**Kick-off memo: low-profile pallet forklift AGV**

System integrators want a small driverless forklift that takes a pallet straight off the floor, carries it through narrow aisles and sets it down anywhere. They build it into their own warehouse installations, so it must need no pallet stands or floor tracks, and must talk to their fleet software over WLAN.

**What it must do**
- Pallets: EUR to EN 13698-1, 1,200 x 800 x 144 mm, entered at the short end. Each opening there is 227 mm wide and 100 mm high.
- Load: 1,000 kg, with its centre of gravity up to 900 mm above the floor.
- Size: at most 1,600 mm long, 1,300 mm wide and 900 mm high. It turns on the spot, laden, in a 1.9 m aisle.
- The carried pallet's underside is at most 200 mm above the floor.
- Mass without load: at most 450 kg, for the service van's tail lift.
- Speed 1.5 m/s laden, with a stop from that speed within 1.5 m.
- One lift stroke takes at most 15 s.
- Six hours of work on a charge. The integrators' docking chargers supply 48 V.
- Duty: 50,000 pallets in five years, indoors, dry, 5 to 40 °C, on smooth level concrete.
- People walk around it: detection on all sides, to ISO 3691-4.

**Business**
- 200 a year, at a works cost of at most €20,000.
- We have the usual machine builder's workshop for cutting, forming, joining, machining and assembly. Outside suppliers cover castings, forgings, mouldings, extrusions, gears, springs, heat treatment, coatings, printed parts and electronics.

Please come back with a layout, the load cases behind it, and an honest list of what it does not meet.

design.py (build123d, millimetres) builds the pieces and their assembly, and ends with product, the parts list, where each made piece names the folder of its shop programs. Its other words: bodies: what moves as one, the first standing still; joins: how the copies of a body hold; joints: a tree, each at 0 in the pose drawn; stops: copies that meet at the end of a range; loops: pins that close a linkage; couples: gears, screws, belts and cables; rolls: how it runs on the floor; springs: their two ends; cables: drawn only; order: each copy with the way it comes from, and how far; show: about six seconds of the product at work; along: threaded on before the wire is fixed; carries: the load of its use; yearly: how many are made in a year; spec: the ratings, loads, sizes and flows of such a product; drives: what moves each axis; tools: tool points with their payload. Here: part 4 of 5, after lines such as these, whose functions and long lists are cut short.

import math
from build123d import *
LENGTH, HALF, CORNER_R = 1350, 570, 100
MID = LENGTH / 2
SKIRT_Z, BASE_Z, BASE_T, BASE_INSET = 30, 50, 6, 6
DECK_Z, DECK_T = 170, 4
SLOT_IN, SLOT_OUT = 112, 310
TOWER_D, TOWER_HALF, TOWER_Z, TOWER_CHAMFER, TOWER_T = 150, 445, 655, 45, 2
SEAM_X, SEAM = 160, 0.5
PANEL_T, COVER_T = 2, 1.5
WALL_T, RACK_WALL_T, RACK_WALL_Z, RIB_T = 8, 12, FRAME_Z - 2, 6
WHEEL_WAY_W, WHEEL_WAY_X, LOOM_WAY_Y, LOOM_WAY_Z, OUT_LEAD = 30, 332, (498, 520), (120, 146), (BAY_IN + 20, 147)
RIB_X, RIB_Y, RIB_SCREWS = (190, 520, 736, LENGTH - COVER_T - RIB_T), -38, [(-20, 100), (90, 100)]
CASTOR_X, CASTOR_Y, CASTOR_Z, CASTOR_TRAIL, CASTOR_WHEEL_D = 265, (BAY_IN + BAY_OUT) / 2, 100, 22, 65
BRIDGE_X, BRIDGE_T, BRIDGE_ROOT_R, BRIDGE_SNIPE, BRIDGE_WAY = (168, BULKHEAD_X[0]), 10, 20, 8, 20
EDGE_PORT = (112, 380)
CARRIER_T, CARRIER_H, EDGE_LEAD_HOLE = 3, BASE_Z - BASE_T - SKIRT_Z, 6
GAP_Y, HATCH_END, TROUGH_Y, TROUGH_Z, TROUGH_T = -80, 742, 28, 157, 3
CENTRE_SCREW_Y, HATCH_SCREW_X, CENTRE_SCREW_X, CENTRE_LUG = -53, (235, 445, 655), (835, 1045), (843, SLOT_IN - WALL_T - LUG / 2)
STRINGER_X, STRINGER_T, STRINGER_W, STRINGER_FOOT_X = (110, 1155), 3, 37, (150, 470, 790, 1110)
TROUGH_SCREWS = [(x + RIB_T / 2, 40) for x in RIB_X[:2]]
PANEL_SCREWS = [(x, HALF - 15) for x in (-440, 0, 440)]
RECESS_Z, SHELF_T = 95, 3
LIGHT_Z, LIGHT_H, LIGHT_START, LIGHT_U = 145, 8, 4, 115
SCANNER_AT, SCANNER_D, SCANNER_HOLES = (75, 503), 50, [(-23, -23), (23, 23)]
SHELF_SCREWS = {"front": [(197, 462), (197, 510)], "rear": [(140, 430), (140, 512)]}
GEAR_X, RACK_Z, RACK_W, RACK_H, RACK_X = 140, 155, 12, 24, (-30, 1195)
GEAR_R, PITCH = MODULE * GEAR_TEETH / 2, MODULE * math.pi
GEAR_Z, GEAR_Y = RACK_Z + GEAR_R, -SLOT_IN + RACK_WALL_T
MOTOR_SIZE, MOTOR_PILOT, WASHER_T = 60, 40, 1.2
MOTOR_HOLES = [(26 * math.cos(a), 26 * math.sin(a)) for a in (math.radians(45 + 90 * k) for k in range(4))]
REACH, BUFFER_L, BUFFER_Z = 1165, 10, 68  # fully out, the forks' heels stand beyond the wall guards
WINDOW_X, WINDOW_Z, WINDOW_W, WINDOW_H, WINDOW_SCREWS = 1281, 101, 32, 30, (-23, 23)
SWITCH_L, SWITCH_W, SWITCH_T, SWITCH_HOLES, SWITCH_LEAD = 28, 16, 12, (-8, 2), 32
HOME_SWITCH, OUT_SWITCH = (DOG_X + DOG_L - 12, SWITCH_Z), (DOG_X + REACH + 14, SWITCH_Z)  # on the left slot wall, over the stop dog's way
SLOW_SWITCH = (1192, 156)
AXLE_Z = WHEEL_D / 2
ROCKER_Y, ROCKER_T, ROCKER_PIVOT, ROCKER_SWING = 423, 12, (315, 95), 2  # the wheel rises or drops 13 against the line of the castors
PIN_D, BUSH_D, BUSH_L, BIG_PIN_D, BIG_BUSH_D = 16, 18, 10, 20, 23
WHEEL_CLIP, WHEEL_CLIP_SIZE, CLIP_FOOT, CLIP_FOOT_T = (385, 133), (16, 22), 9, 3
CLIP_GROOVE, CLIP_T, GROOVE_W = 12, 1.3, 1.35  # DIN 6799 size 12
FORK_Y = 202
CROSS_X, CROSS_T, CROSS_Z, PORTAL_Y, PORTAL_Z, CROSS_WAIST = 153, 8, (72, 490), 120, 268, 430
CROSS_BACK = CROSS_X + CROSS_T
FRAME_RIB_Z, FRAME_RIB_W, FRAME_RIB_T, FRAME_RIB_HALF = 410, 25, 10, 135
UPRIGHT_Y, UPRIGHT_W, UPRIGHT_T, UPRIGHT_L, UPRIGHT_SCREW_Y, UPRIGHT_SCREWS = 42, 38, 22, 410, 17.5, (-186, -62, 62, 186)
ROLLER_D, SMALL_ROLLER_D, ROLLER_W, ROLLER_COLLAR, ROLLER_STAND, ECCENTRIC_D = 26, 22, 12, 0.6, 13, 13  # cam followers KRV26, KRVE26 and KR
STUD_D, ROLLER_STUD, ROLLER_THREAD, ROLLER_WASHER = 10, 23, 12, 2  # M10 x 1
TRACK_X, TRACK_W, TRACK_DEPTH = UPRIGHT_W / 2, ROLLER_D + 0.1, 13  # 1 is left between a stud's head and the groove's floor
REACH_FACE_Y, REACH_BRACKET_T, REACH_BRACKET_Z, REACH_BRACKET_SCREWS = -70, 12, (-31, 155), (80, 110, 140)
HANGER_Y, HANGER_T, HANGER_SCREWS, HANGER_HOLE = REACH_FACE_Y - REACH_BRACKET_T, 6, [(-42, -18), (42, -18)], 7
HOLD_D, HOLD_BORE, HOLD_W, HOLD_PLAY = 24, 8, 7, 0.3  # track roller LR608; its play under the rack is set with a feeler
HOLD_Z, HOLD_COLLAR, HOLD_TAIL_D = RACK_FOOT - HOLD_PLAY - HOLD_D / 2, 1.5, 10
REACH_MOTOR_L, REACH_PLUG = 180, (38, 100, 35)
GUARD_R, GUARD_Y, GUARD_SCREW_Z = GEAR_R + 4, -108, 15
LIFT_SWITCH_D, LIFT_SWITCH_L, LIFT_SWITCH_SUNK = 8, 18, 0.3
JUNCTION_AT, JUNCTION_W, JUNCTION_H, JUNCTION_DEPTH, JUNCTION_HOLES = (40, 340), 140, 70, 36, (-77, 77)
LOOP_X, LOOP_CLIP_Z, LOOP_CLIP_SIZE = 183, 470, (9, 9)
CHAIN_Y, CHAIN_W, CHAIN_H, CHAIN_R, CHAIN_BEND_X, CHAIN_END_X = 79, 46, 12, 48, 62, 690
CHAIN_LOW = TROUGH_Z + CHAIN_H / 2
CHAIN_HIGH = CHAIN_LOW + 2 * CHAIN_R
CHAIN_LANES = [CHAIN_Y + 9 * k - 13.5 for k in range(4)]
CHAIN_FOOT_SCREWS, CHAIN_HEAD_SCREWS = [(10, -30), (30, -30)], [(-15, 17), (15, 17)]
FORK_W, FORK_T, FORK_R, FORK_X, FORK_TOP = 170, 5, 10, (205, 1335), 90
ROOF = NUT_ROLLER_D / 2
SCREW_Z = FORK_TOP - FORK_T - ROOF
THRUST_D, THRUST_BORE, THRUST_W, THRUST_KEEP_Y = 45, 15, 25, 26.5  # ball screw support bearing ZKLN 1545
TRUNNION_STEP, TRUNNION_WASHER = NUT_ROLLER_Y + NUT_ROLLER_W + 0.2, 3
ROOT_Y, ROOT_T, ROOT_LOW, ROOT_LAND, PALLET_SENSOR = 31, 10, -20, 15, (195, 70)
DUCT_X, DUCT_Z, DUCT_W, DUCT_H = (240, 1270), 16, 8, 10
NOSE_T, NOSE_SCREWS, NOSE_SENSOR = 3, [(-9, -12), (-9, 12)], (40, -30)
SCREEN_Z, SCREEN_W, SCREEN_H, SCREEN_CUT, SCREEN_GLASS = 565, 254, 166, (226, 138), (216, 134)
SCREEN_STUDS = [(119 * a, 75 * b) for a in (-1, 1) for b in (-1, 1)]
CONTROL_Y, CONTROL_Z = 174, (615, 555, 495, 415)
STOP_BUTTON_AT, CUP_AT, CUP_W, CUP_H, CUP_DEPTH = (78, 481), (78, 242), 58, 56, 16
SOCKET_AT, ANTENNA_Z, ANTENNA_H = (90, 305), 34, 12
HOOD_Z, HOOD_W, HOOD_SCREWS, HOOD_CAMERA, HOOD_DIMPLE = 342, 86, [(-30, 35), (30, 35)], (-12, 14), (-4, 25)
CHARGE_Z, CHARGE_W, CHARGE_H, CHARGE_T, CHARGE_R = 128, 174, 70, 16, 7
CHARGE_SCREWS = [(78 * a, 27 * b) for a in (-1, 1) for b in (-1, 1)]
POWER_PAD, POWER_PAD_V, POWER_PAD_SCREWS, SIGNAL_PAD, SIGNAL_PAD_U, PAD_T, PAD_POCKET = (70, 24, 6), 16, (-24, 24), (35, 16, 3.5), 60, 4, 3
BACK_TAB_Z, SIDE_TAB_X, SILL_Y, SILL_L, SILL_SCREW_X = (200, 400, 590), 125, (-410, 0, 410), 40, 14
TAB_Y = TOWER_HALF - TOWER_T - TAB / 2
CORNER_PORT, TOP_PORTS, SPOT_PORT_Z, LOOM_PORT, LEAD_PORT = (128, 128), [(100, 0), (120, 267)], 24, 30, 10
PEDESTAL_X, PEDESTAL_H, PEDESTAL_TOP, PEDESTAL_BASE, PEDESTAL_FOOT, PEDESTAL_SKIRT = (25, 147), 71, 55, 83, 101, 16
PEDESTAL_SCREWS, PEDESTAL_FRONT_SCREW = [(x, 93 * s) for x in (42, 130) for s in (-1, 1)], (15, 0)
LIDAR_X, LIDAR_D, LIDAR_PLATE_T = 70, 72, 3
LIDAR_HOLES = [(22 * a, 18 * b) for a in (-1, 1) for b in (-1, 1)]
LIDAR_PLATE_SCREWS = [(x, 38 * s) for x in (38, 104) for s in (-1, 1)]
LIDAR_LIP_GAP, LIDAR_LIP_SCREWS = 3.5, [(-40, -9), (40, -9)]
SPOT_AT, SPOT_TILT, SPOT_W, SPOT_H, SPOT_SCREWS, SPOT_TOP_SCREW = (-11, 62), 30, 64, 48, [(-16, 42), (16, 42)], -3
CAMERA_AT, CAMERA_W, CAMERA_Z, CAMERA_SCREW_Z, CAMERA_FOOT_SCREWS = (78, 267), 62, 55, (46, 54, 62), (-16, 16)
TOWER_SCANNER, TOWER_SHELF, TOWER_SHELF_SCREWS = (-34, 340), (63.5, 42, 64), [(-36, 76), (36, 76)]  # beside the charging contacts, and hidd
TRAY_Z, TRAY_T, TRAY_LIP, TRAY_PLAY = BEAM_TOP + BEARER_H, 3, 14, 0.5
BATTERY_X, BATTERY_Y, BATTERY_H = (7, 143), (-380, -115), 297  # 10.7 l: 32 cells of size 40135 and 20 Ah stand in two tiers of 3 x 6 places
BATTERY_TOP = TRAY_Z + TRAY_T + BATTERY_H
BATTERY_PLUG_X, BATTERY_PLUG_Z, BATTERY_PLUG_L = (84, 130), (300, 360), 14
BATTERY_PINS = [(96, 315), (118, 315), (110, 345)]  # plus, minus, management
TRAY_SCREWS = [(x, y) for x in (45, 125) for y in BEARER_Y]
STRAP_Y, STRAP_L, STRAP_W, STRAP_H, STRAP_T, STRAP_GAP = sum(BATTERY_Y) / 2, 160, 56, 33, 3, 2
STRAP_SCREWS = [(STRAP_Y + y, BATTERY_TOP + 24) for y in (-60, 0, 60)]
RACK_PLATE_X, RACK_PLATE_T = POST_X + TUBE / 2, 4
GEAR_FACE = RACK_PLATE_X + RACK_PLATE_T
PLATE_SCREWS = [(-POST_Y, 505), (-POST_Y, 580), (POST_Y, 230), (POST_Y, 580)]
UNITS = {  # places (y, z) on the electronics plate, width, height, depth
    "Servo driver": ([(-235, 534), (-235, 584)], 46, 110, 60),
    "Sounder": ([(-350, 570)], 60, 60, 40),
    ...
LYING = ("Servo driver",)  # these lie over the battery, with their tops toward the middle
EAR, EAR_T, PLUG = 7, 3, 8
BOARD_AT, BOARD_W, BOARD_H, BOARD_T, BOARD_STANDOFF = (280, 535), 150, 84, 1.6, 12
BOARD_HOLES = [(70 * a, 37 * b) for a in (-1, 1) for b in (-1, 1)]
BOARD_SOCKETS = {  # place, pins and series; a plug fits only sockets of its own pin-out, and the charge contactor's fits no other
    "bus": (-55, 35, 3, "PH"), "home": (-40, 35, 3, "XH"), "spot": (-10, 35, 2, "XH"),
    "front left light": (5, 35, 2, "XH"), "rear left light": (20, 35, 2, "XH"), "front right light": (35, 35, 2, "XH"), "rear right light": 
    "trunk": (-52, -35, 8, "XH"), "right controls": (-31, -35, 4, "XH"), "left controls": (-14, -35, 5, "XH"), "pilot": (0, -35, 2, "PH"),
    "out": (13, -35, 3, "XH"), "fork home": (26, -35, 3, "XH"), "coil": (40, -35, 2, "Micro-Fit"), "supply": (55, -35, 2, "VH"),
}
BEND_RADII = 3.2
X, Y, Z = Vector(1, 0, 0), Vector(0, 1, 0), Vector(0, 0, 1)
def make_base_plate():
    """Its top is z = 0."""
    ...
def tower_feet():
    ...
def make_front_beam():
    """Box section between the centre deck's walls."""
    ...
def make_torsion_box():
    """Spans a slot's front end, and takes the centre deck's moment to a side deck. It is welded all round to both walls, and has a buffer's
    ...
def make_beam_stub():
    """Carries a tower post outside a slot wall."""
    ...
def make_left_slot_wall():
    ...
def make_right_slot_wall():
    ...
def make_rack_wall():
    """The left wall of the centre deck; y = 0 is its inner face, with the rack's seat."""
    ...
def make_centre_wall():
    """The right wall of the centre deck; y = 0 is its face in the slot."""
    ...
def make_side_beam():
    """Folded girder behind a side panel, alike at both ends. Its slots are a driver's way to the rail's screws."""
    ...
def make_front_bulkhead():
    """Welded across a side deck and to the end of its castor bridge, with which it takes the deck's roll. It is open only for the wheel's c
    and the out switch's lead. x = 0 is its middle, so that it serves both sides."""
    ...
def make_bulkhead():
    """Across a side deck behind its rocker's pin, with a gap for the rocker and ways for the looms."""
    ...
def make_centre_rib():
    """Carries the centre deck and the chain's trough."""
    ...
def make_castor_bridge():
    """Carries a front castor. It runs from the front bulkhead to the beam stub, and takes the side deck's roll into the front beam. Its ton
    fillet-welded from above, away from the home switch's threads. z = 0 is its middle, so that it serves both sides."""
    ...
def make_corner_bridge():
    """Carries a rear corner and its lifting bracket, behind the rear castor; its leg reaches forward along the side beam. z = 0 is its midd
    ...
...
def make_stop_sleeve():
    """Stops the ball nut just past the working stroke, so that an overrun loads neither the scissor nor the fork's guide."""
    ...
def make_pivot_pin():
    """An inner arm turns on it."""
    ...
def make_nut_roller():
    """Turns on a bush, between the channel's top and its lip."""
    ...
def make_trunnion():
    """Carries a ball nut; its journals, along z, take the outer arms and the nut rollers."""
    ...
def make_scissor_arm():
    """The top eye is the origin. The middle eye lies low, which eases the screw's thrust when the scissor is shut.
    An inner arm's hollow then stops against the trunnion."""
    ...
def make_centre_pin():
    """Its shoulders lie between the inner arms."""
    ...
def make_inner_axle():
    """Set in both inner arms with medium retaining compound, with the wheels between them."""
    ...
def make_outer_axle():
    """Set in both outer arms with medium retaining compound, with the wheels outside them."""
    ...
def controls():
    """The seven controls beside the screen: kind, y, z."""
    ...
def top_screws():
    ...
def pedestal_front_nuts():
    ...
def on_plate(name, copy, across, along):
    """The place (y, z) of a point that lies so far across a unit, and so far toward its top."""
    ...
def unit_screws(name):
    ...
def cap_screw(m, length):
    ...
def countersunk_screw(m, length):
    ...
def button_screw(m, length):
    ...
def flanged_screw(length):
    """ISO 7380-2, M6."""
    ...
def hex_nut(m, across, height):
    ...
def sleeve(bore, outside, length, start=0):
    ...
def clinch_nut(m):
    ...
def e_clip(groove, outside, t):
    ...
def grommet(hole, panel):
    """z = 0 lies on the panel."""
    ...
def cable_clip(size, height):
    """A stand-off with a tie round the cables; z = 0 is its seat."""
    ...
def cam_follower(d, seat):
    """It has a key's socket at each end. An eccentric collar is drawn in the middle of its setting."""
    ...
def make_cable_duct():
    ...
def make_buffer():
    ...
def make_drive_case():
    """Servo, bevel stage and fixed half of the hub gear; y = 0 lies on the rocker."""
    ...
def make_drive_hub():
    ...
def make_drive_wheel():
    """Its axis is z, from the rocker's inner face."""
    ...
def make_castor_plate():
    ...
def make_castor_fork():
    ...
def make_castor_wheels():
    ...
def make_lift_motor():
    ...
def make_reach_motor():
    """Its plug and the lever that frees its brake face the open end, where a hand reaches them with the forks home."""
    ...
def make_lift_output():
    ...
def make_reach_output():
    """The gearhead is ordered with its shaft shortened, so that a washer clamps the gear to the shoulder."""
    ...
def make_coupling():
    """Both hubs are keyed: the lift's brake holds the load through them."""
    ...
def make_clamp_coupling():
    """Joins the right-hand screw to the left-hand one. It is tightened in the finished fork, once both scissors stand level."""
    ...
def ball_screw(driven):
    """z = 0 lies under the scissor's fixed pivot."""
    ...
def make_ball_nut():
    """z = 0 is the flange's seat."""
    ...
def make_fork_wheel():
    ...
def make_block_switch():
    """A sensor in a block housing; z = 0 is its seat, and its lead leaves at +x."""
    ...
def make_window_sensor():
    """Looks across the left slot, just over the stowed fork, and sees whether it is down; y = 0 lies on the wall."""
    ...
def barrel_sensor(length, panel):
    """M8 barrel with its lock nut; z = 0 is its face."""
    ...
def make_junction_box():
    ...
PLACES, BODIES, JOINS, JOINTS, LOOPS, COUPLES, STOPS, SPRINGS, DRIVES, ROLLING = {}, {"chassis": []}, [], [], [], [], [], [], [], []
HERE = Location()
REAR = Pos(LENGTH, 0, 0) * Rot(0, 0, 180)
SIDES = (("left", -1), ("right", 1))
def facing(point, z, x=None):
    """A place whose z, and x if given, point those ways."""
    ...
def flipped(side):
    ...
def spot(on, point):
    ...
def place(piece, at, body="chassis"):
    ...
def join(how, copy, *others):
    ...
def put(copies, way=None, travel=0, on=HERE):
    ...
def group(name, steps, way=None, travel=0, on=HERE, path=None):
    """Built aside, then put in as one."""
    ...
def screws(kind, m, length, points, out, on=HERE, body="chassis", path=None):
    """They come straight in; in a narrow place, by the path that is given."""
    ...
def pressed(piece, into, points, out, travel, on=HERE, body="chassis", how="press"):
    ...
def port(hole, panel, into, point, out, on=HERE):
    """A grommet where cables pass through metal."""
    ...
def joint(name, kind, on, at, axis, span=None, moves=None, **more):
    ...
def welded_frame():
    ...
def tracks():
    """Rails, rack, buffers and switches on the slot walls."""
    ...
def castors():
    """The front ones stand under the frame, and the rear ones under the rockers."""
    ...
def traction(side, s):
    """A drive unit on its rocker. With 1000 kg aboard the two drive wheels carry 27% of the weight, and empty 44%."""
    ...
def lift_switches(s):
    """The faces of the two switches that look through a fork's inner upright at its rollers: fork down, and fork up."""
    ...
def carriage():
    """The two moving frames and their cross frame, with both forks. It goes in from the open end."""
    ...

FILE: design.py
def reach_drive():
    body, axis = "carriage", (GEAR_X, REACH_FACE_Y, GEAR_Z)
    face, teeth = facing(axis, -Y, Z), facing((GEAR_X, GEAR_Y, GEAR_Z), Y, -Z)
    motor = [place("Reach gearmotor", face, body), place("Reach output", facing(axis, -Y, -Z), "reach gear")]
    gear = place("Reach gear", teeth, "reach gear")
    joint("reach gear", "hinge", body, axis, Y)
    COUPLES.append({"follows": "reach gear", "drive": "reach", "ratio": math.degrees(1 / GEAR_R), "between": [gear, "Rack-1"]})  # it is the gear that drives the carriage
    DRIVES.append({"joint": "reach", "by": motor, "rated": 590, "peak": 1700, "speed": 310, "brake": True})  # 0.64 N m through 50 : 1
    steps = [put(place("Reach bracket", Pos(*axis), body)), put(motor, Y, 40), screws("Cap", 5, 20, [(x, y, REACH_BRACKET_T) for x, y in MOTOR_HOLES], Z, face, body), put(gear, -Y, 25),
             put(place("Shaft washer", teeth * facing((0, 0, 0), -Z), "reach gear"), -Y, 5), screws("Cap", 5, 12, [(0, 0, -WASHER_T)], -Z, teeth, "reach gear"),
             put(place("Gear guard", Pos(GEAR_X, 0, GEAR_Z), body), -Y, 45),
             *(screws("Button", 4, 8, [(GEAR_X + t * (GUARD_R + COVER_T), REACH_FACE_Y - REACH_BRACKET_T / 2, GEAR_Z + GUARD_SCREW_Z)], t * X, body=body) for t in (-1, 1))]
    steps = [*group("reach drive", steps, path=[[0, 0, 6], [120, 0, 0]]), screws("Flanged", 6, 20, [(CROSS_X, y, z) for y, z in reach_bracket_screws()], -X, body=body)]

    hanger, pin_at = place("Roller hanger", Pos(GEAR_X, HANGER_Y, GEAR_Z), body), facing((GEAR_X, HANGER_Y - HANGER_T, HOLD_Z), -Y, X)
    rings = [place("Hold-down inner ring", pin_at * Pos(0, 0, HOLD_COLLAR), body), place("Hold-down roller", pin_at * Pos(0, 0, HOLD_COLLAR), "hold-down roller")]
    joint("hold-down roller", "hinge", body, spot(pin_at, (0, 0, HOLD_COLLAR + HOLD_W / 2)), Y)
    fitted = [put(hanger), put(join("press", place("Roller pin", pin_at, body), hanger), -Y, 10), put(rings, -Y, 12), put(place("Small E-clip", pin_at * Pos(0, 0, HOLD_COLLAR + HOLD_W + 0.02), body), -X, 15)]
    return steps + [*group("hold-down", fitted, path=[[0, 0, -42], [120, 0, 0], [0, 0, 42], [LENGTH - GEAR_X, 0, 0]]),
                    screws("Cap", 6, 18, [(GEAR_X + x, REACH_FACE_Y, GEAR_Z + z) for x, z in HANGER_SCREWS], Y, body=body, path=[22 * Y, 60 * Z, 130 * X])]


def drag_chain():
    foot_at, head_at = Pos(CHAIN_END_X, CHAIN_Y, TROUGH_Z), Pos(CROSS_X, CHAIN_Y, CHAIN_HIGH)
    foot, head = place("Chain foot", foot_at), place("Chain head", head_at, "carriage")
    middle = Pos(CHAIN_BEND_X, CHAIN_Y, CHAIN_LOW + CHAIN_R)
    run, bend = place("Chain run", middle), place("Chain bend", middle, "chain bend")
    joint("chain bend", "slide", "chassis", middle.position, X, (0, REACH / 2))
    COUPLES.append({"follows": "chain bend", "drive": "reach", "ratio": 0.5, "cable": True})
    return [{"put": [run, bend, foot, head], "in_place": "threaded"}, screws("Cap", 3, 6, [(x, y, 3) for x, y in CHAIN_FOOT_SCREWS], Z, foot_at), screws("Cap", 3, 16, [(CROSS_T, y, z) for y, z in CHAIN_HEAD_SCREWS], X, head_at, "carriage")]


def centre_deck():
    return [put(place("Chain trough", Pos(0, 0, TROUGH_Z)), Z, 20), screws("Countersunk", 3, 10, [(x, y, TROUGH_Z) for x, y in TROUGH_SCREWS], Z),
            put(place("End cover", HERE), X, 100), screws("Button", 5, 8, [(LENGTH, y, z) for y, z in RIB_SCREWS], X),
            put([place("Centre deck", Pos(0, 0, DECK_Z)), place("Hatch", Pos(0, 0, DECK_Z))], Z, 10),
            screws("Countersunk", 5, 12, [(x, y, DECK_Z) for x, y in centre_screws() + [(x, CENTRE_SCREW_Y) for x in HATCH_SCREW_X]], Z)]


def corner(end, side, s):
    """A corner cover with its recess, scanner and light."""
    on, hand = (HERE, s) if end == "front" else (REAR, -s)
    shelf = place("Scanner shelf" if end == "front" else "Rear shelf", on * Pos(0, 0, CASTOR_Z - SHELF_T / 2) * flipped(hand))
    wall = join("weld", place(f"{end.title()} recess wall", on * Pos(0, 0, (BASE_Z + SEAM + CASTOR_Z - SHELF_T) / 2) * flipped(hand)), shelf)
    cover = join("weld", place(f"{end.title()} {side} cover", on), shelf, wall)
    light = join("glue", place("Light strip", on * Pos(CORNER_R, hand * (HALF - CORNER_R), LIGHT_Z) * flipped(hand)), cover)
    steps = [put(shelf), pressed("Clinch nut M5", shelf, [(u, hand * y, CASTOR_Z - SHELF_T) for u, y in SHELF_SCREWS[end]], -Z, 5, on), put(wall, -Z, 10), put(cover, Vector(-1, hand, 0).normalized(), 20, on), put(light, Vector(1, -hand, 0).normalized(), 15, on),
             put(place("Safety scanner", on * Pos(SCANNER_AT[0], hand * SCANNER_AT[1], CASTOR_Z)), Z, 120),
             screws("Cap", 3, 8, [(SCANNER_AT[0] + x, hand * (SCANNER_AT[1] + y), CASTOR_Z - SHELF_T) for x, y in SCANNER_HOLES], -Z, on)]
    return group(f"{end} {side} corner", steps, -X, 230, on) + [screws("Cap", 5, 16, [(u, hand * y, CASTOR_Z + BRIDGE_T) for u, y in SHELF_SCREWS[end]], Z, on)]


def side_covers(side, s):
    on = Pos(MID, s * HALF, 0) * Rot(0, 0, 90 - 90 * s)
    panel = place("Side panel", on)
    steps = corner("front", side, s) + corner("rear", side, s)
    steps += group(f"{side} panel", [put(panel), pressed("Clinch nut M5", panel, [(x, y - HALF, BASE_Z + PANEL_T) for x, y in PANEL_SCREWS], Z, 5, on)], s * Y, 40)
    return steps + [screws("Button", 5, 12, [(x, y - HALF, BASE_Z - BASE_T) for x, y in PANEL_SCREWS], -Z, on),
                    put(place(f"{side.title()} deck", Pos(0, 0, DECK_Z)), Z, 10), screws("Countersunk", 5, 12, [(x, y, DECK_Z) for x, y in deck_screws(s)], Z)]


def electronics():
    plate = place("Electronics plate", Pos(RACK_PLATE_X, 0, 0))
    board = facing((RACK_PLATE_X + BOARD_STANDOFF, *BOARD_AT), X, Y)
    standoffs = [join("press", place("Standoff", board * Pos(u, v, -BOARD_STANDOFF)), plate) for u, v in BOARD_HOLES]
    steps = [put(plate), put(standoffs, -X, 15), put(place("IO board", board), X, 10), screws("Button", 3, 6, [(u, v, BOARD_T) for u, v in BOARD_HOLES], Z, board)]
    for name, (places, *_) in UNITS.items():
        steps += [put([place(name, facing((GEAR_FACE, y, z), X, -Z if name in LYING else Y)) for y, z in places], X, 10), screws("Cap", 4, 8, [(GEAR_FACE + EAR_T, y, z) for y, z in unit_screws(name)], X)]
    floor, corner_at = TRAY_Z + TRAY_T, Pos(GEAR_FACE, STRAP_Y, BATTERY_TOP + STRAP_GAP)
    strap = place("Battery strap", corner_at)
    padded = [put(strap), put(join("glue", place("Battery pad", corner_at), strap), -Z, 10)]
    return [put(place("Battery tray", Pos(sum(BATTERY_X) / 2, STRAP_Y, TRAY_Z)), Z, 10), screws("Countersunk", 4, 8, [(x, y, floor) for x, y in TRAY_SCREWS], Z), put(place("Battery", Pos(0, 0, floor)), Z, 150),
            *group("electronics", steps, Z, 450), screws("Cap", 4, 10, [(GEAR_FACE, y, z) for y, z in PLATE_SCREWS], X),
            *group("battery strap", padded, path=[[0, 0, 1.5], [80, 0, 0]]), screws("Cap", 4, 8, [(GEAR_FACE + STRAP_T, y, z) for y, z in STRAP_SCREWS], X)]


def control(kind, at, panel=TOWER_T):
    name, nut = kind.capitalize(), "Panel nut M19" if kind in ("power button", "reset button") else "Panel nut M22"
    return [put([place(name, at), place(name + " cap", at)], Z, 45, at), put(place(nut, at * facing((0, 0, -panel), -Z)), -Z, 42, at)]


def charging_contacts():
    on = facing((0, 0, CHARGE_Z), -X, Y)
    floor, feet = CHARGE_T - PAD_POCKET, [(u, t * POWER_PAD_V) for u in POWER_PAD_SCREWS for t in (-1, 1)]
    steps = [put(place("Charging block", on)), put([place("Power contact", on * Pos(0, t * POWER_PAD_V, floor)) for t in (-1, 1)], Z, 5, on),
             screws("Bright countersunk", 4, 25, [(u, v, floor + PAD_T) for u, v in feet], Z, on), put([place("Nut M4", on * facing((u, v, 0), -Z)) for u, v in feet], -Z, 10, on)]
    for t in (-1, 1):
        pad = place("Signal contact", on * Pos(t * SIGNAL_PAD_U, 0, floor))
        steps += group(pad.lower().replace("-", " "), [put(pad), put(join("press", place("Contact stud", on * facing((t * SIGNAL_PAD_U, 0, floor + PAD_T), -Z)), pad), Z, 28, on)], Z, 28, on)
    steps.append(put([place("Nut M3", on * facing((t * SIGNAL_PAD_U, 0, 0), -Z)) for t in (-1, 1)], -Z, 10, on))
    return group("charging block", steps, -X, 15) + [screws("Cap", 4, 16, [(u, v, CHARGE_T - 5) for u, v in CHARGE_SCREWS], Z, on)]


def lidar_stand():
    on, face = Pos(0, 0, TOWER_Z), PEDESTAL_X[0]
    stand, top = place("Pedestal", on), on * Pos(0, 0, PEDESTAL_H)
    front = join("weld", place("Pedestal front", on * Pos(face, 0, 0)), stand)
    antenna = on * facing((PEDESTAL_X[1] - ANTENNA_H, 0, ANTENNA_Z), X, Y)
    steps = [put(stand), put(front, -X, 10), put(join("weld", place("Pedestal back", on * Pos(PEDESTAL_X[1] - ANTENNA_H - COVER_T, 0, 0)), stand), X, 20),
             put(place("Antenna", antenna), X, 15), put(place("Panel nut M19", antenna * facing((0, 0, -COVER_T), -Z)), -X, 15),
             pressed("Clinch nut M4", front, [(face + COVER_T, y, z) for y, z in pedestal_front_nuts()], X, 5, on),
             pressed("Clinch nut M3", stand, [(x, y, PEDESTAL_H - COVER_T) for x, y in LIDAR_PLATE_SCREWS], -Z, 5, on), port(LEAD_PORT, TOWER_T, front, (face, 0, SPOT_PORT_Z), -X, on)]
    steps += group("lidar", [put(place("Lidar plate", top)), put(place("Lidar", top * Pos(LIDAR_X, 0, LIDAR_PLATE_T)), Z, 15), screws("Cap", 3, 8, [(LIDAR_X + x, y, 0) for x, y in LIDAR_HOLES], -Z, top)], Z, 25)
    steps += [screws("Button", 3, 8, [(x, y, LIDAR_PLATE_T) for x, y in LIDAR_PLATE_SCREWS], Z, top), put([place("Spacer", top * facing((face, y, z), -X)) for y, z in LIDAR_LIP_SCREWS], -Z, 15),
              screws("Cap", 4, 10, [(face - LIDAR_LIP_GAP - LIDAR_PLATE_T, y, z) for y, z in LIDAR_LIP_SCREWS], -X, top)]
    steps = group("pedestal", steps, Z, 10)
    lamp = on * facing((SPOT_AT[0], 0, SPOT_AT[1]), (-X).rotate(Axis.Y, -SPOT_TILT), Y)
    return steps + [screws("Button", 4, 8, [(x, y, COVER_T) for x, y in PEDESTAL_SCREWS + [PEDESTAL_FRONT_SCREW]], Z, on), put(place("Spot bracket", on * Pos(face, 0, 0)), -X, 10),
                    screws("Button", 4, 8, [(face - TOWER_T, y, z) for y, z in SPOT_SCREWS], -X, on), put([place("Spotlight", lamp), place("Spotlight lens", lamp)], -X, 40),
                    *(screws("Cap", 5, 8, [(t * (SPOT_W / 2 + TOWER_T), 0, 0)], t * X, lamp) for t in (-1, 1)), screws("Bright", 4, 6, [(0, -SPOT_H / 2, SPOT_TOP_SCREW)], -Y, lamp)]

def tower_scanner(front):
    """The fifth scanner sees what the tower hides from the two in the front corners."""
    x, y = TOWER_SCANNER
    shelf = place("Tower shelf", Pos(0, y, 0))
    steps = [put(shelf), put(place("Safety scanner", Pos(x, y, CASTOR_Z)), Z, 120), screws("Cap", 3, 8, [(x + u, y + v, CASTOR_Z - SHELF_T) for u, v in SCANNER_HOLES], -Z)]
    return [pressed("Clinch nut M4", front, [(TOWER_T, y + v, z) for v, z in TOWER_SHELF_SCREWS], X, 5), port(LOOM_PORT, TOWER_T, front, (0, y, CORNER_PORT[1]), -X),
            *group("tower scanner", steps, -X, 15), screws("Button", 4, 8, [(-SHELF_T, y + v, z) for v, z in TOWER_SHELF_SCREWS], -X)]


def tower():
    """The shell is welded, coated and fitted out aside, then lowered over the battery and the electronics."""
    front = place("Tower front", HERE)
    hood, cup_at = join("weld", place("Tower hood", HERE), front), facing((CUP_AT[0], CUP_DEPTH + TOWER_T - TOWER_HALF, CUP_AT[1]), -Y, X)
    feet = [join("weld", place("Tower sill", Pos(0, y, BASE_Z)), front) for y in SILL_Y] + [join("weld", place("Tower tab", Pos(SIDE_TAB_X, s * TAB_Y, BASE_Z)), hood) for _, s in SIDES]
    tabs = [join("weld", place("Tower tab", facing((TOWER_D - TOWER_T, s * TAB_Y, z), -X, Z)), hood) for _, s in SIDES for z in BACK_TAB_Z]
    steps = [put(front), put(hood, X, 10), put(join("weld", place("Switch cup", cup_at), hood), Y, 20), put(feet, -Z, 10), put(tabs, X, 10),
             pressed("Clinch nut M4", front, [(TOWER_T, y, CHARGE_Z + z) for y, z in CHARGE_SCREWS], X, 5), pressed("Clinch nut M4", hood, [(x, y, TOWER_Z - TOWER_T) for x, y in top_screws()], -Z, 5)]
    steps += [port(LOOM_PORT, TOWER_T, hood, (CORNER_PORT[0], s * TOWER_HALF, CORNER_PORT[1]), s * Y) for _, s in SIDES]
    steps += [port(hole, TOWER_T, hood, (x, y, TOWER_Z), Z) for (x, y), hole in zip(TOP_PORTS, (LOOM_PORT, LEAD_PORT))]
    steps += tower_scanner(front)
    screen = facing((0, 0, SCREEN_Z), -X, Y)
    steps += [put([place("Touch screen", screen), place("Screen glass", screen)], -X, 40), put([place("Nut M4", screen * facing((u, v, -TOWER_T), -Z)) for u, v in SCREEN_STUDS], X, 10)]
    for kind, y, z in controls():
        steps += control(kind, facing((0, y, z), -X, Y))
    for _, s in SIDES:
        steps += control("stop button", facing((STOP_BUTTON_AT[0], s * TOWER_HALF, STOP_BUTTON_AT[1]), s * Y, X))
    inlet = facing((SOCKET_AT[0], TOWER_HALF, SOCKET_AT[1]), Y, X)
    steps += [*control("selector", cup_at, COVER_T), put(place("Charging socket", inlet), Y, 45), put(place("Panel nut M22", inlet * facing((0, 0, -TOWER_T), -Z)), -Y, 42), *charging_contacts()]

    on = Pos(0, 0, HOOD_Z)
    eye = on * facing((HOOD_CAMERA[0], 0, HOOD_CAMERA[1]), (-X).rotate(Axis.Y, -38), Y)
    steps += group("floor camera", [put(place("Camera hood", on)), put(place("Floor camera", eye), X, 25), *(screws("Button", 3, 8, [(t * HOOD_W / 2, 0, 0)], t * X, eye) for t in (-1, 1))], -X, 10)
    steps += [put([place("Tapping screw", on * facing((TOWER_T, y, z), X)) for y, z in HOOD_SCREWS], X, 12), *lidar_stand()]
    on = Pos(*CAMERA_AT, TOWER_Z)
    eye = on * Pos(4, 0, CAMERA_Z)
    steps += [put(place("Camera bracket", on), Z, 10), screws("Button", 4, 8, [(0, y, TOWER_T) for y in CAMERA_FOOT_SCREWS], Z, on), put([place("Top camera", eye), place("Camera knob", eye * facing((32, -CAMERA_W / 2, 17), -Y))], Z, 45),
              *(screws("Bright", 3, 6, [(4, t * (CAMERA_W / 2 + TOWER_T), z) for z in CAMERA_SCREW_Z], t * Y, on) for t in (-1, 1))]
    return [*group("tower shell", steps, Z, 620), screws("Button", 5, 12, [(x, y, BASE_Z - BASE_T) for x, y in tower_feet()], -Z),
            put(place("Tower back", Pos(TOWER_D - TOWER_T, 0, 0)), Z, 500), screws("Button", 5, 8, [(TOWER_D, s * TAB_Y, z) for _, s in SIDES for z in BACK_TAB_Z], X)]


ORDER = [*welded_frame(), *tracks(), *traction(*SIDES[0]), *traction(*SIDES[1]), *castors(), *centre_deck(), *electronics(), *carriage(), *reach_drive(), *drag_chain(), *tower(),
         *side_covers(*SIDES[0]), *side_covers(*SIDES[1]), put(join("glue", place("Edge strip", HERE), "Base plate-1", "Edge carrier-1", "Edge carrier-2"), -Z, 25)]


# ================================================================ Cables
def cable(d, *way, finish="black rubber"):
    """Straight runs with round bends. A name among the corners is the body that carries those after it."""
    body, corners = "chassis", []
    for item in way:
        if isinstance(item, str):
            body = item
        else:
            corners.append((body, Vector(item)))
    runs = [(b - a).normalized() for (_, a), (_, b) in zip(corners, corners[1:])]
    through = [(*corners[0], runs[0])]
    for (body, corner), before, after in zip(corners[1:], runs, runs[1:]):
        reach = BEND_RADII * d * math.tan(math.radians(before.get_angle(after)) / 2)
        through += [(body, corner - before * reach, before), (body, corner + after * reach, after)] if reach > 0.5 else [(body, corner, after)]
    through.append((*corners[-1], runs[-1]))
    return {"d": d, "finish": finish, "through": [[body, [round(v, 2) for v in point], [round(v, 3) for v in run]] for body, point, run in through]}


def plug(name, end, x, across, copy=0):
    """A point on the plug strip along a unit's top (end 1) or bottom (end -1)."""
    return x, *on_plate(name, copy, across, end * (UNITS[name][2] / 2 + PLUG))


def beside(point, y):
    return point[0], y, point[2]


def level(point, z):
    return point[0], point[1], z


def arch(start, z, end):
    return start, level(start, z), level(end, z), end


def socket(name, x=100):
    """The way into a socket of the IO board."""
    u, v, *_ = BOARD_SOCKETS[name]
    return [(face, BOARD_AT[0] + u, BOARD_AT[1] + v) for face in (x, RACK_PLATE_X + BOARD_STANDOFF + BOARD_T)]


def over_to(x, y, z, way):
    """Up a side of the tower at x, y, and across under its top."""
    return (x, y, z), (x, way[0][1] - math.copysign(45, way[0][1] - y), z), level(way[0], z), *way


def power_cables():
    red, plug_y, over = "red rubber", BATTERY_Y[1] + BATTERY_PLUG_L, BATTERY_TOP + 12
    plus, minus, manager = [(x, plug_y, z) for x, z in BATTERY_PINS]
    fuse, pad = plug("Fuse holder", -1, 96, -20), lambda t: (6, POWER_PAD_SCREWS[1] + 2, CHARGE_Z + t * POWER_PAD_V)
    charger, earth, back = plug("Contactor", -1, 100, -13, 1), plug("Power terminal", -1, 104, -12), plug("Power terminal", -1, 116, 20)
    by_hand, switch = [plug("Fuse holder", -1, 90, 21), plug("Power terminal", -1, 96, 34)], (CUP_AT[0], CUP_DEPTH + TOWER_T + 35 - TOWER_HALF, CUP_AT[1] + 9)
    return [
        cable(8, plus, level(fuse, plus[2]), fuse, finish=red),
        cable(8, plug("Fuse holder", -1, 98, 10), plug("Contactor", 1, 98, 12), finish=red),
        cable(8, *arch(plug("Contactor", -1, 100, -13), 188, plug("Power terminal", -1, 100, -30)), finish=red),
        cable(8, minus, level(back, minus[2]), back),
        cable(6, pad(1), (8.5, 70, pad(1)[2]), (8.5, charger[1], pad(1)[2]), (8.5, charger[1], 188), level(charger, 188), charger, finish=red),
        cable(6, pad(-1), (8.5, 70, pad(-1)[2]), (8.5, 135, pad(-1)[2]), (15, 165, pad(-1)[2]), (15, earth[1], pad(-1)[2]), (15, earth[1], 178), level(earth, 178), earth),
        cable(6, *arch(plug("Contactor", 1, 82, -13, 1), 318, plug("Fuse holder", -1, 82, 21)), finish=red),
        *(cable(5, (end[0], TOWER_HALF - 40, SOCKET_AT[1]), level(end, SOCKET_AT[1]), end, finish=finish) for end, finish in zip(by_hand, (red, "black rubber"))),
        cable(3, *arch(plug("Fuse holder", -1, 81, 10), 300, plug("Converter", -1, 81, -30)), finish=red),
        cable(3, *arch(plug("Power terminal", 1, 96, 34), 448, plug("Converter", 1, 96, -38))),
        *(cable(5, *arch(plug("Power terminal", 1, x, -35 + 6 * k), 456 + 7 * k, beside(driver, -102 + 10 * k)), driver, finish=finish)
          for k in range(2) for x, finish in ((97, red), (103, "black rubber")) for driver in [plug("Servo driver", 1, x, -13, k)]),
        cable(4, *arch(plug("Converter", 1, 82, -25), 457, plug("Computer", -1, 82, 66))),
        cable(4, *arch(plug("Converter", 1, 89, -18), 457, plug("Safety controller", -1, 89, 20))),
        cable(4, plug("Converter", 1, 96, BOARD_AT[0] + BOARD_SOCKETS["supply"][0] - UNITS["Converter"][0][0][0]), *socket("supply", 96)),
        cable(3, plug("Safety controller", -1, 123, 25), (123, 160, 435), (126, 160, 335), (126, 160, 308), (110, 160, 303), plug("Contactor", 1, 110, 18)),
        cable(3, plug("Contactor", 1, 114, 18, 1), (114, 258, 305), (114, 271, 330), (114, 271, 440), level(socket("coil", 114)[0], 475), *socket("coil", 114)),
        cable(3, manager, (manager[0], 52, manager[2]), plug("Computer", -1, manager[0], 47)),
        cable(3, switch, level(switch, 430), (90, switch[1], 460), (90, switch[1], over), (90, plug_y - 5, over), (90, plug_y - 5, BATTERY_PLUG_Z[1])),
    ]


def wheel_cables():
    """Motor and brake in one cable, the encoder in another."""
    found, end = [], MID - 265
    for k, (side, s) in enumerate(SIDES):
        for d, lane, strip, y, z, behind, high, fall in ((10, 114, 13, 398, AXLE_Z + 18, 450, 138, (338, 385)), (6, 100, -13, 388, AXLE_Z - 18, 438, 127, (338, 378))):
            start = plug("Servo driver", s, lane if s < 0 else 114, strip, k)
            across = [beside(start, -y), (lane, -y, high)] if s < 0 else [beside(start, -152), (139, -105, start[2] - 30), (139, strip - 30, behind), (139, y, behind), (139, y, high)]
            found.append(cable(d, start, *across, (215, s * WHEEL_CLIP[0], high), (fall[0], s * WHEEL_CLIP[0], high), f"{side} rocker", (fall[1], s * (ROCKER_Y - 41), z), (end, s * (ROCKER_Y - 41), z),
                               finish="orange rubber" if d > 6 else "green rubber"))
    return found


def chain_cable(k, start, finish):
    """Down the tower, along the centre deck, and back through the drag chain to the carriage's junction box."""
    (x, down, _), low, along, lane = start[-1], 112 - 8 * k, 25 + 9 * k, CHAIN_LANES[k]
    first = cable(6, *start, (x, down, low), (x, along, low), (RIB_X[1] + 15, along, low), (CHAIN_END_X - 50, lane, low), (CHAIN_END_X + 25, lane, low), (CHAIN_END_X + 25, lane, CHAIN_LOW), (CHAIN_END_X, lane, CHAIN_LOW), finish=finish)
    bend = [["chain bend", [CHAIN_BEND_X - CHAIN_R * across, lane, CHAIN_LOW + CHAIN_R * (1 + up)], [up, 0, across]] for across, up in ((0, -1), (1, 0), (0, 1))]
    first["through"] += bend + cable(6, "carriage", (CROSS_X, lane, CHAIN_HIGH), (LOOP_X, lane, CHAIN_HIGH), (LOOP_X, lane, JUNCTION_AT[1] - JUNCTION_H / 2))["through"]
    return first


def carriage_cables():
    """Supply, bus and the sensors' trunk to the junction box; from there to the three gearmotors and the lift switches."""
    branch = lambda start: (start, level(start, 444), (131, start[1], 444))
    plus, minus = [branch(plug("Power terminal", 1, 90, across)) for across in (-22, -12)]
    bus, (box_y, box_z), (out, along, high) = plug("Servo driver", 1, 116, -13), JUNCTION_AT, REACH_PLUG
    top, behind = box_z + JUNCTION_H / 2, CROSS_BACK + FRAME_RIB_W + 6
    found = [chain_cable(0, (bus, beside(bus, -135), (130, -85, 467), (130, 130, 467), (131, 170, 467)), "violet rubber"), chain_cable(1, plus, "red rubber"), chain_cable(2, minus, "black rubber"),
             chain_cable(3, socket("trunk", 131)[::-1], "grey rubber"), cable(8, "carriage", (GEAR_X + out, along, GEAR_Z + high), (GEAR_X + out, along, box_z - JUNCTION_H / 2), finish="orange rubber")]
    for side, s in SIDES:
        y, fork_body, (low, upper) = s * FORK_Y, f"{side} fork", [(x, face - s * LIFT_SWITCH_L, z) for x, face, z in lift_switches(s)]
        sensor, lane, turn = (y + NOSE_SENSOR[0], SCREW_Z + ROOF + NOSE_SENSOR[1]), y + FORK_W / 2 - FORK_T - DUCT_W / 2, DUCT_X[0] - 12
        heel = (PALLET_SENSOR[0], y + ROOT_Y - SWITCH_T / 2, SCREW_Z + PALLET_SENSOR[1] - SWITCH_L / 2)
        # Below its clip each lift motor's cable is a coiled cord, which shuts as the fork rises; it is drawn straight
        found += [cable(8, "carriage", *arch((behind, box_y + s * 55, top), CROSS_Z[1] + 30, (LOOP_X, y, LOOP_CLIP_Z)), fork_body, (LOOP_X, y, SCREW_Z + 52), finish="orange rubber"),
                  cable(3, "carriage", low, (low[0], low[1] - s * 10, low[2]), (low[0], low[1] - s * 10, top + 15), (low[0], box_y + s * 42, top + 15), (low[0], box_y + s * 42, top)),
                  cable(3, "carriage", upper, (upper[0], upper[1] - s * 10, upper[2]), (behind, box_y + s * 30, upper[2]), (behind, box_y + s * 30, top)),
                  cable(3, fork_body, (LENGTH - 30, *sensor), (LENGTH - 38, *sensor), (LENGTH - 65, lane, SCREW_Z + DUCT_Z), (turn, lane, SCREW_Z + DUCT_Z), (turn, lane, SCREW_Z - 25), (turn, y + 28.7, SCREW_Z - 25)),
                  cable(3, fork_body, heel, level(heel, SCREW_Z + 26))]
    return found


def corner_cables():
    """Scanners to the safety controller, lights to the IO board."""
    (x, y), safe = TOWER_SCANNER, plug("Safety controller", -1, 82, 11)
    found = [cable(4, (x + 34, y, CORNER_PORT[1]), (14.5, y, CORNER_PORT[1]), (14.5, y, 454), (14.5, 288, 454), (73, 288, 454), (73, safe[1], 454), safe, finish="yellow rubber")]
    for side, s in SIDES:
        plug_u, strip_u, y, strip_y, z = SCANNER_AT[0] + 34, LIGHT_U + 4, s * SCANNER_AT[1], s * (HALF - 5), CORNER_PORT[1]
        up_to = lambda x, side_y, low, high, way: ((x, s * side_y, low), *over_to(x, s * side_y, high, way))
        found += [cable(4, (plug_u, y, z), (123, y, z), *up_to(123, 420, z - 6, 612, [plug("Safety controller", 1, 123, s * 26)]), finish="yellow rubber"),
                  cable(4, (LENGTH - plug_u, y, z), (LENGTH - 240, y + s * 4, z), (133, y + s * 4, z), *up_to(133, 420, z - 4, 618, [plug("Safety controller", 1, 126, s * 14)]), finish="yellow rubber"),
                  cable(3, (strip_u, strip_y, LIGHT_Z), (131, strip_y, LIGHT_Z), *up_to(127, 410, z + 4, 624, socket(f"front {side} light", 127))),
                  cable(3, (LENGTH - strip_u, strip_y, LIGHT_Z), (LENGTH - 145, strip_y, LIGHT_Z), (LENGTH - 145, y + s * 11, z + 9), (137, y + s * 11, z + 9), *up_to(137, 410, z + 5, 629, socket(f"rear {side} light", 137)))]
        button = (STOP_BUTTON_AT[0], s * (TOWER_HALF - 40), STOP_BUTTON_AT[1])
        found.append(cable(4, button, (button[0], s * 386, button[2]), *over_to(button[0], s * 386, 624, [plug("Safety controller", 1, 82, s * 24)]), finish="yellow rubber"))
    return found


def switch_cables():
    """The carriage's three switches and the safety edge go to the safety controller, which passes home and out on to the IO board."""
    wall_y, slow_y, way, yellow = SWITCH_T / 2 - SLOT_OUT, GAP_Y + SWITCH_T / 2, SWITCH_L / 2, "yellow rubber"
    home, out, slow, bay, high = HOME_SWITCH[0] + SWITCH_LEAD, OUT_SWITCH[0] - SWITCH_LEAD, SLOW_SWITCH[0] + SWITCH_LEAD, -OUT_LEAD[0], OUT_LEAD[1]
    fork_home, slow_in, edge_in, reset_in = socket("fork home", 146), plug("Safety controller", -1, 122, -10), plug("Safety controller", -1, EDGE_PORT[0], -20), plug("Safety controller", -1, 82, -20)
    reset, under = (32, CONTROL_Y - 9, CONTROL_Z[-1]), SKIRT_Z + CARRIER_H / 2
    through, over = (EDGE_PORT[0], -EDGE_PORT[1], HOME_SWITCH[1]), CASTOR_Z + BRIDGE_T + 7
    return [cable(3, (HOME_SWITCH[0] + way, wall_y, HOME_SWITCH[1]), (home, wall_y, HOME_SWITCH[1]), (home, -345, HOME_SWITCH[1]), through, level(through, over), (143, -402, over),
                  *over_to(143, -402, 634, [plug("Safety controller", 1, 116, -10)]), finish=yellow),
            cable(3, (OUT_SWITCH[0] - way, wall_y, OUT_SWITCH[1]), (out, wall_y, OUT_SWITCH[1]), (out, bay, OUT_SWITCH[1]), (out, bay, high), (200, bay, high), (143, -390, high),
                  *over_to(143, -390, 606, [plug("Safety controller", 1, 128, -22)]), finish=yellow),
            cable(3, (SLOW_SWITCH[0] + way, slow_y, SLOW_SWITCH[1]), (slow, slow_y, SLOW_SWITCH[1]), (slow, slow_y, SLOW_SWITCH[1] - SWITCH_LEAD), (slow, 4, SLOW_SWITCH[1] - SWITCH_LEAD), (1100, 4, 108), (146, 4, 116), (146, 60, 116), (146, slow_in[1], 110),
                  (146, slow_in[1], 459.5), level(slow_in, 459.5), slow_in, finish=yellow),
            cable(3, (WINDOW_X - WINDOW_W / 2, GEAR_Y + 7, 102), (STRINGER_X[1] + 11, GEAR_Y + 7, 102), (STRINGER_X[1] + 11, 10, 102), (700, 10, 78), (146, 10, 78), (146, 70, 78), (146, 100, 100), (146, 191, 100), (146, 191, 455), level(fork_home[0], 475), *fork_home),
            cable(3, (BASE_INSET, EDGE_PORT[1], under), (*EDGE_PORT, under), (*EDGE_PORT, 462), level(edge_in, 462), edge_in, finish=yellow),
            cable(3, reset, (reset[0], 72, reset[2]), (reset[0], 72, 450), (reset_in[0], 72, 450), level(reset_in, 450), reset_in, finish=yellow),
            cable(3, *arch(plug("Safety controller", 1, 100, 12), 606, socket("home")[0]), socket("home")[1]),
            cable(3, *arch(plug("Safety controller", -1, 107, 28), 466, socket("out", 107)[0]), socket("out")[1])]


def tower_cables():
    """Screen, cameras, lidar, antenna, sounder, lamp, controls and the bus."""
    lidar, lamp, aerial = (LIDAR_X, 0, TOWER_Z + PEDESTAL_H + LIDAR_PLATE_T - 10), TOWER_Z + SPOT_PORT_Z, (PEDESTAL_X[1] - ANTENNA_H - 12, 0, TOWER_Z + ANTENNA_Z)
    link, bus = [plug("Servo driver", 1, 84, across, k) for k, across in enumerate((10, -10))], plug("Servo driver", 1, 92, 13, 1)
    lower, upper = plug("Servo driver", 1, 110, 13), plug("Servo driver", 1, 104, 13, 1)
    stops = [(plug("Safety controller", 1, 119, -28), lower, [(110, -84, 628), beside(lower, -84)]), (plug("Safety controller", 1, 113, -22), upper, [(104, -70, 628), beside(upper, -130)])]
    found = [cable(4, link[0], beside(link[0], -150), beside(link[1], -150), link[1], finish="violet rubber"),
             cable(4, *arch(plug("Computer", 1, 92, -60), 628, beside(bus, -100)), bus, finish="violet rubber"),
             *(cable(5, safe, level(safe, 628), (safe[0], -45, 628), *way, driver, finish="yellow rubber") for safe, driver, way in stops),
             cable(4, *arch(plug("Computer", 1, 110, 68), 613, plug("Safety controller", 1, 100, -28)), finish="green rubber"),
             cable(3, *arch(plug("Computer", 1, 100, -66), 634, plug("Sounder", 1, 100, 15))),
             cable(3, aerial, (108, 0, aerial[2]), (108, 0, 640), (108, -15, 620), plug("Computer", 1, 108, -20)),
             cable(4, plug("Computer", 1, 92, 62), level(plug("Computer", 1, 92, 62), 613), level(socket("bus", 92)[0], 613), *socket("bus", 92), finish="violet rubber"),
             cable(4, *arch((20, 50, SCREEN_Z - SCREEN_CUT[1] / 2), 457, plug("Computer", -1, 90, 45))),
             cable(4, (-4, 0, HOOD_Z + HOOD_CAMERA[1]), (13, 0, HOOD_Z + HOOD_CAMERA[1]), (13, 30, 457), (90, 30, 457), plug("Computer", -1, 90, 25)),
             cable(6, lidar, level(lidar, 702), (100, 6, 675), (100, 6, 640), (100, 14, 620), plug("Computer", 1, 100, 9)),
             cable(5, *arch((*TOP_PORTS[1], TOWER_Z + CAMERA_Z - 25), 640, plug("Computer", 1, 104, 50))),
             cable(3, (4, 0, lamp + 19), (14, 0, lamp), (70, -8, lamp), (100, -8, lamp - 12), *over_to(100, -8, 630, socket("spot")))]
    for y, name, x, drop in ((CONTROL_Y, "left controls", 26, 30), (-CONTROL_Y, "right controls", 48, 55)):
        heights, end = [z for _, at, z in controls() if at == y], socket(name)
        found += [cable(3, (32, y, a - 9), (32, y, b + 9)) for a, b in zip(heights, heights[1:])]
        found.append(cable(4, (22, y + 9, CONTROL_Z[2]), (22, y + drop, CONTROL_Z[2]), (x, y + drop + 35, 467), (x, end[0][1], 467), level(end[0], 467), *end))
    for t in (-1, 1):
        end, low, high = [(x, y - 1.2 * t, z) for x, y, z in socket("pilot", 108)], CHARGE_Z + 3 * t, 190
        found.append(cable(2, (6, t * SIGNAL_PAD_U + 1.5, CHARGE_Z), (10.5, t * SIGNAL_PAD_U + 12, low), (10.5, end[0][1], low), (10.5, end[0][1], high), level(end[0], high), *end))
    return found


# Rails. 48 V, 40 A rated and 115 A for 3 s: battery with BMS and its own 150 A fuse, slow 100 A fuse, main contactor with precharge, terminal block; 16 mm2.
#   From the terminal block three branches of 4 mm2, each with a slow 30 A fuse: left wheel, right wheel, carriage.
#   Charging, 30 A, 6 mm2: the pads, through the charge contactor, which is open until the pilot contacts meet; and the socket in the tower's right side, through none,
#   so that a flat battery takes charge. Both come in by a 40 A fuse on the battery's side of the main contactor, and a stop does not end the charge.
#   24 V, 10 A: converter, with its own 10 A fuse; it supplies the computer, the safety controller and the IO board.
#   3.3 V, 0.5 A: on the IO board. 5 V: the computer's USB ports. The main switch in the tower's side wakes the BMS.
# Servo drivers 1 and 2: left and right wheel, 19 A rated and 57 A peak; motor and brake by an orange cable (4 x 2.5 mm2 and a pair), the safety sin/cos encoder by a green one.
#   Each has a yellow lead to the safety controller, with the stop request, both channels of safe torque off, and the encoder's sin and cos passed on.
#   They brake into the battery, 2 kW at most, or into their own choppers when it is full.
# The three gearmotors have their drivers and encoders built in, so the drag chain holds only two single cores, the bus and the trunk.
#   The junction box feeds each by an orange cord (2 x 1.5 mm2 and the bus) and a slow fuse: the lifts, 10 A rated and 30 A peak, 15 A; the reach, 5 A and 15 A, 7.5 A.
#   Each lift motor reads its fork's tip sensor and pallet sensor. The violet bus carries CAN, the stop request and both channels of safe torque off from driver to driver.
# Safety controller (yellow): two stop buttons, five scanners and the safety edge, two channels each, and the reset button. Each trip is a stop of category 1 (SS1):
#   the five drivers brake on a ramp, the wheels at 1 m/s2 (52 N m each, 1.1 m from 1.5 m/s), and the controller watches the ramp by the two encoders. At standstill,
#   after 1.7 s at most, or as soon as a wheel leaves the ramp, it takes the torque off, which drops the brakes; so these only hold, unless a drive has failed.
#   The stop buttons then open the main contactor too. The home and out switches, the encoders' speed and the computer (green) choose the scanners' fields;
#   the slow switch brings the carriage down to a creep before its outer buffers. With the forks away from home, the drivers hold reach and wheels to 100 mm/s.
# Computer: WLAN antenna, sounder, lidar and pallet camera (Ethernet with supply), floor camera (USB), touch screen, BMS and IO board (CAN).
# IO board: four light strips, spotlight, charge contactor; seven controls, pilot contacts, home, out and fork home switches, and by the grey trunk the four lift switches.
# The 48 V leads up to the wheel drivers and the junction box are single cores; every other cable holds all its cores. Lugs and plugs are left off
CABLES = [*power_cables(), *wheel_cables(), *carriage_cables(), *corner_cables(), *switch_cables(), *tower_cables()]


def copies(piece, shape):
    return [at * shape for at in PLACES[piece]]


if __name__ == "__main__":
    assembly = Compound(children=[
        *copies("Base plate", make_base_plate()),  # Base plate
        *copies("Front beam", make_front_beam()),  # Front beam
        *copies("Torsion box", make_torsion_box()),  # Torsion box
        *copies("Beam stub", make_beam_stub()),  # Beam stub
        *copies("Edge carrier", make_edge_carrier()),  # Edge carrier
        *copies("Pin boss", make_pin_boss()),  # Pin boss
        *copies("Rack wall", make_rack_wall()),  # Rack wall
        *copies("Centre wall", make_centre_wall()),  # Centre wall
        *copies("Centre rib", make_centre_rib()),  # Centre rib
        *copies("Deck lug", make_deck_lug()),  # Deck lug
        *copies("Left slot wall", make_left_slot_wall()),  # Left slot wall
        *copies("Right slot wall", make_right_slot_wall()),  # Right slot wall
        *copies("Side beam", make_side_beam()),  # Side beam
        *copies("Clinch nut M5", clinch_nut(5)),  # Clinch nut M5
        *copies("Front bulkhead", make_front_bulkhead()),  # Front bulkhead
        *copies("Bulkhead", make_bulkhead()),  # Bulkhead
        *copies("Castor bridge", make_castor_bridge()),  # Castor bridge
        *copies("Corner bridge", make_corner_bridge()),  # Corner bridge
        *copies("Lifting bracket", make_lifting_bracket()),  # Lifting bracket
        *copies("Tower post", make_tower_post()),  # Tower post
        *copies("Battery bearer", make_battery_bearer()),  # Battery bearer
        *copies("Rail", make_rail()),  # Rail
        *copies("Flanged screw M6x20 with thread lock", flanged_screw(20)),  # Flanged screw M6x20 with thread lock
        *copies("Buffer", make_buffer()),  # Buffer
        *copies("Wall guard", make_wall_guard()),  # Wall guard
        *copies("Wall button", make_wall_button()),  # Wall button
        *copies("Bright cap screw M4x20 with nylon locking patch", cap_screw(4, 20)),  # Bright cap screw M4x20 with nylon locking patch
        *copies("Proximity switch", make_block_switch()),  # Proximity switch
        *copies("Cap screw M3x12 with nylon locking patch", cap_screw(3, 12)),  # Cap screw M3x12 with nylon locking patch
        *copies("Grommet 10 x 8", grommet(LEAD_PORT, WALL_T)),  # Grommet 10 x 8
        *copies("Grommet 10 x 6", grommet(LEAD_PORT, BASE_T)),  # Grommet 10 x 6
        *copies("Rack", make_rack()),  # Rack
        *copies("Cap screw M4x14 with nylon locking patch", cap_screw(4, 14)),  # Cap screw M4x14 with nylon locking patch
        *copies("Fork home sensor", make_window_sensor()),  # Fork home sensor
        *copies("Cap screw M4x10 with nylon locking patch", cap_screw(4, 10)),  # Cap screw M4x10 with nylon locking patch
        *copies("Switch bracket", make_switch_bracket()),  # Switch bracket
        *copies("Stringer", make_stringer()),  # Stringer
        *copies("Grommet 10 x 3", grommet(LEAD_PORT, STRINGER_T)),  # Grommet 10 x 3
        *copies("Button screw M5x12 with thread lock", button_screw(5, 12)),  # Button screw M5x12 with thread lock
        *copies("Castor plate", make_castor_plate()),  # Castor plate
        *copies("Castor fork", make_castor_fork()),  # Castor fork
        *copies("Castor wheels", make_castor_wheels()),  # Castor wheels
        *copies("Cap screw M8x20 with thread lock", cap_screw(8, 20)),  # Cap screw M8x20 with thread lock
        *copies("Rocker", make_rocker()),  # Rocker
        *copies("Rocker channel", make_rocker_channel()),  # Rocker channel
        *copies("Rocker tube", make_rocker_tube()),  # Rocker tube
        *copies("Spring seat", make_spring_seat()),  # Spring seat
        *copies("Castor seat", make_castor_seat()),  # Castor seat
        *copies("Cap screw M8x25 with thread lock", cap_screw(8, 25)),  # Cap screw M8x25 with thread lock
        *copies("Drive unit", make_drive_case()),  # Drive unit
        *copies("Drive hub", make_drive_hub()),  # Drive hub
        *copies("Drive wheel", make_drive_wheel()),  # Drive wheel
        *copies("Bush 16", sleeve(PIN_D + 0.05, BUSH_D, BUSH_L)),  # Bush 16
        *copies("Cap screw M6x20 with thread lock", cap_screw(6, 20)),  # Cap screw M6x20 with thread lock
        *copies("Rocker pin", make_rocker_pin()),  # Rocker pin
        *copies("E-clip", e_clip(CLIP_GROOVE, 23, CLIP_T)),  # E-clip
        *copies("Wheel spring", make_wheel_spring()),  # Wheel spring
        *copies("Spring post", make_spring_post()),  # Spring post
        *copies("Wheel cable clip", cable_clip(WHEEL_CLIP_SIZE, WHEEL_CLIP[1] - CASTOR_Z - BRIDGE_T)),  # Wheel cable clip
        *copies("Chain trough", make_chain_trough()),  # Chain trough
        *copies("Countersunk screw M3x10 with nylon locking patch", countersunk_screw(3, 10)),  # Countersunk screw M3x10 with nylon locking patch
        *copies("End cover", make_end_cover()),  # End cover
        *copies("Button screw M5x8 with thread lock", button_screw(5, 8)),  # Button screw M5x8 with thread lock
        *copies("Centre deck", make_centre_deck()),  # Centre deck
        *copies("Hatch", make_hatch()),  # Hatch
        *copies("Countersunk screw M5x12 with thread lock", countersunk_screw(5, 12)),  # Countersunk screw M5x12 with thread lock
        *copies("Cross frame", make_cross_frame()),  # Cross frame
        *copies("Frame rib", make_frame_rib()),  # Frame rib

        *copies("Left cheek", make_left_cheek()),  # Left cheek
        *copies("Right cheek", make_right_cheek()),  # Right cheek
        *copies("Stop dog", make_stop_dog()),  # Stop dog
        *copies("Guide roller", cam_follower(ROLLER_D, STUD_D)),  # Guide roller
        *copies("Levelling roller", cam_follower(ROLLER_D, ECCENTRIC_D)),  # Levelling roller
        *copies("Root roller", cam_follower(SMALL_ROLLER_D, STUD_D)),  # Root roller
        *copies("Washer M10", sleeve(10.5, 20, ROLLER_WASHER)),  # Washer M10
        *copies("Nut M10", hex_nut(10, 16, 5)),  # Nut M10
        *copies("Pad shim", make_pad_shim()),  # Pad shim
        *copies("Guide pad", make_guide_pad()),  # Guide pad
        *copies("Junction box", make_junction_box()),  # Junction box
        *copies("Cap screw M4x8 with nylon locking patch", cap_screw(4, 8)),  # Cap screw M4x8 with nylon locking patch
        *copies("Loop clip", cable_clip(LOOP_CLIP_SIZE, LOOP_X - CROSS_BACK)),  # Loop clip
        *copies("Fork channel", make_fork_channel()),  # Fork channel
        *copies("Root plate", make_root_plate()),  # Root plate
        *copies("Motor plate", make_motor_plate()),  # Motor plate
        *copies("Cable duct", make_cable_duct()),  # Cable duct
        *copies("Pallet sensor", make_block_switch()),  # Pallet sensor
        *copies("Lift gearmotor", make_lift_motor()),  # Lift gearmotor
        *copies("Lift output", make_lift_output()),  # Lift output
        *copies("Coupling", make_coupling()),  # Coupling
        *copies("Cap screw M5x16 with thread lock", cap_screw(5, 16)),  # Cap screw M5x16 with thread lock
        *copies("Right-hand ball screw", ball_screw(True)),  # Right-hand ball screw
        *copies("Right-hand ball nut", make_ball_nut()),  # Right-hand ball nut
        *copies("Trunnion", make_trunnion()),  # Trunnion
        *copies("Pivot block", make_pivot_block()),  # Pivot block
        *copies("Thrust bearing outer ring", sleeve(27.1, THRUST_D, THRUST_W)),  # Thrust bearing outer ring
        *copies("Thrust bearing inner ring", sleeve(THRUST_BORE, 27, THRUST_W)),  # Thrust bearing inner ring
        *copies("Pivot pin", make_pivot_pin()),  # Pivot pin
        *copies("Bearing washer", sleeve(5.3, 15, WASHER_T)),  # Bearing washer
        *copies("Button screw M5x10 with thread lock", button_screw(5, 10)),  # Button screw M5x10 with thread lock
        *copies("Stop sleeve", make_stop_sleeve()),  # Stop sleeve
        *copies("Clamp coupling", make_clamp_coupling()),  # Clamp coupling
        *copies("Lock nut", sleeve(THRUST_BORE, 25, 8)),  # Lock nut
        *copies("Inner axle", make_inner_axle()),  # Inner axle
        *copies("Outer axle", make_outer_axle()),  # Outer axle
        *copies("Scissor arm", make_scissor_arm()),  # Scissor arm
        *copies("Bush 20", sleeve(BIG_PIN_D + 0.05, BIG_BUSH_D, BUSH_L)),  # Bush 20
        *copies("Centre pin", make_centre_pin()),  # Centre pin
        *copies("Fork wheel", make_fork_wheel()),  # Fork wheel
        *copies("Nut roller", make_nut_roller()),  # Nut roller
        *copies("Washer M16", sleeve(17, 30, TRUNNION_WASHER)),  # Washer M16
        *copies("Cap screw M4x16 with nylon locking patch", cap_screw(4, 16)),  # Cap screw M4x16 with nylon locking patch
        *copies("Left-hand ball screw", ball_screw(False)),  # Left-hand ball screw
        *copies("Left-hand ball nut", make_ball_nut()),  # Left-hand ball nut
        *copies("Countersunk screw M6x16 with thread lock", countersunk_screw(6, 16)),  # Countersunk screw M6x16 with thread lock
        *copies("Fork nose", make_fork_nose()),  # Fork nose
        *copies("Clinch nut M4", clinch_nut(4)),  # Clinch nut M4
        *copies("Tip sensor", barrel_sensor(30, NOSE_T)),  # Tip sensor
        *copies("Countersunk screw M4x12 with nylon locking patch", countersunk_screw(4, 12)),  # Countersunk screw M4x12 with nylon locking patch
        *copies("Upright", make_upright()),  # Upright
        *copies("Lift switch", barrel_sensor(LIFT_SWITCH_L, UPRIGHT_T - TRACK_DEPTH - LIFT_SWITCH_SUNK)),  # Lift switch
        *copies("Countersunk screw M5x16 with thread lock", countersunk_screw(5, 16)),  # Countersunk screw M5x16 with thread lock
        *copies("Stop block", make_stop_block()),  # Stop block
        *copies("Reach gearmotor", make_reach_motor()),  # Reach gearmotor
        *copies("Reach output", make_reach_output()),  # Reach output
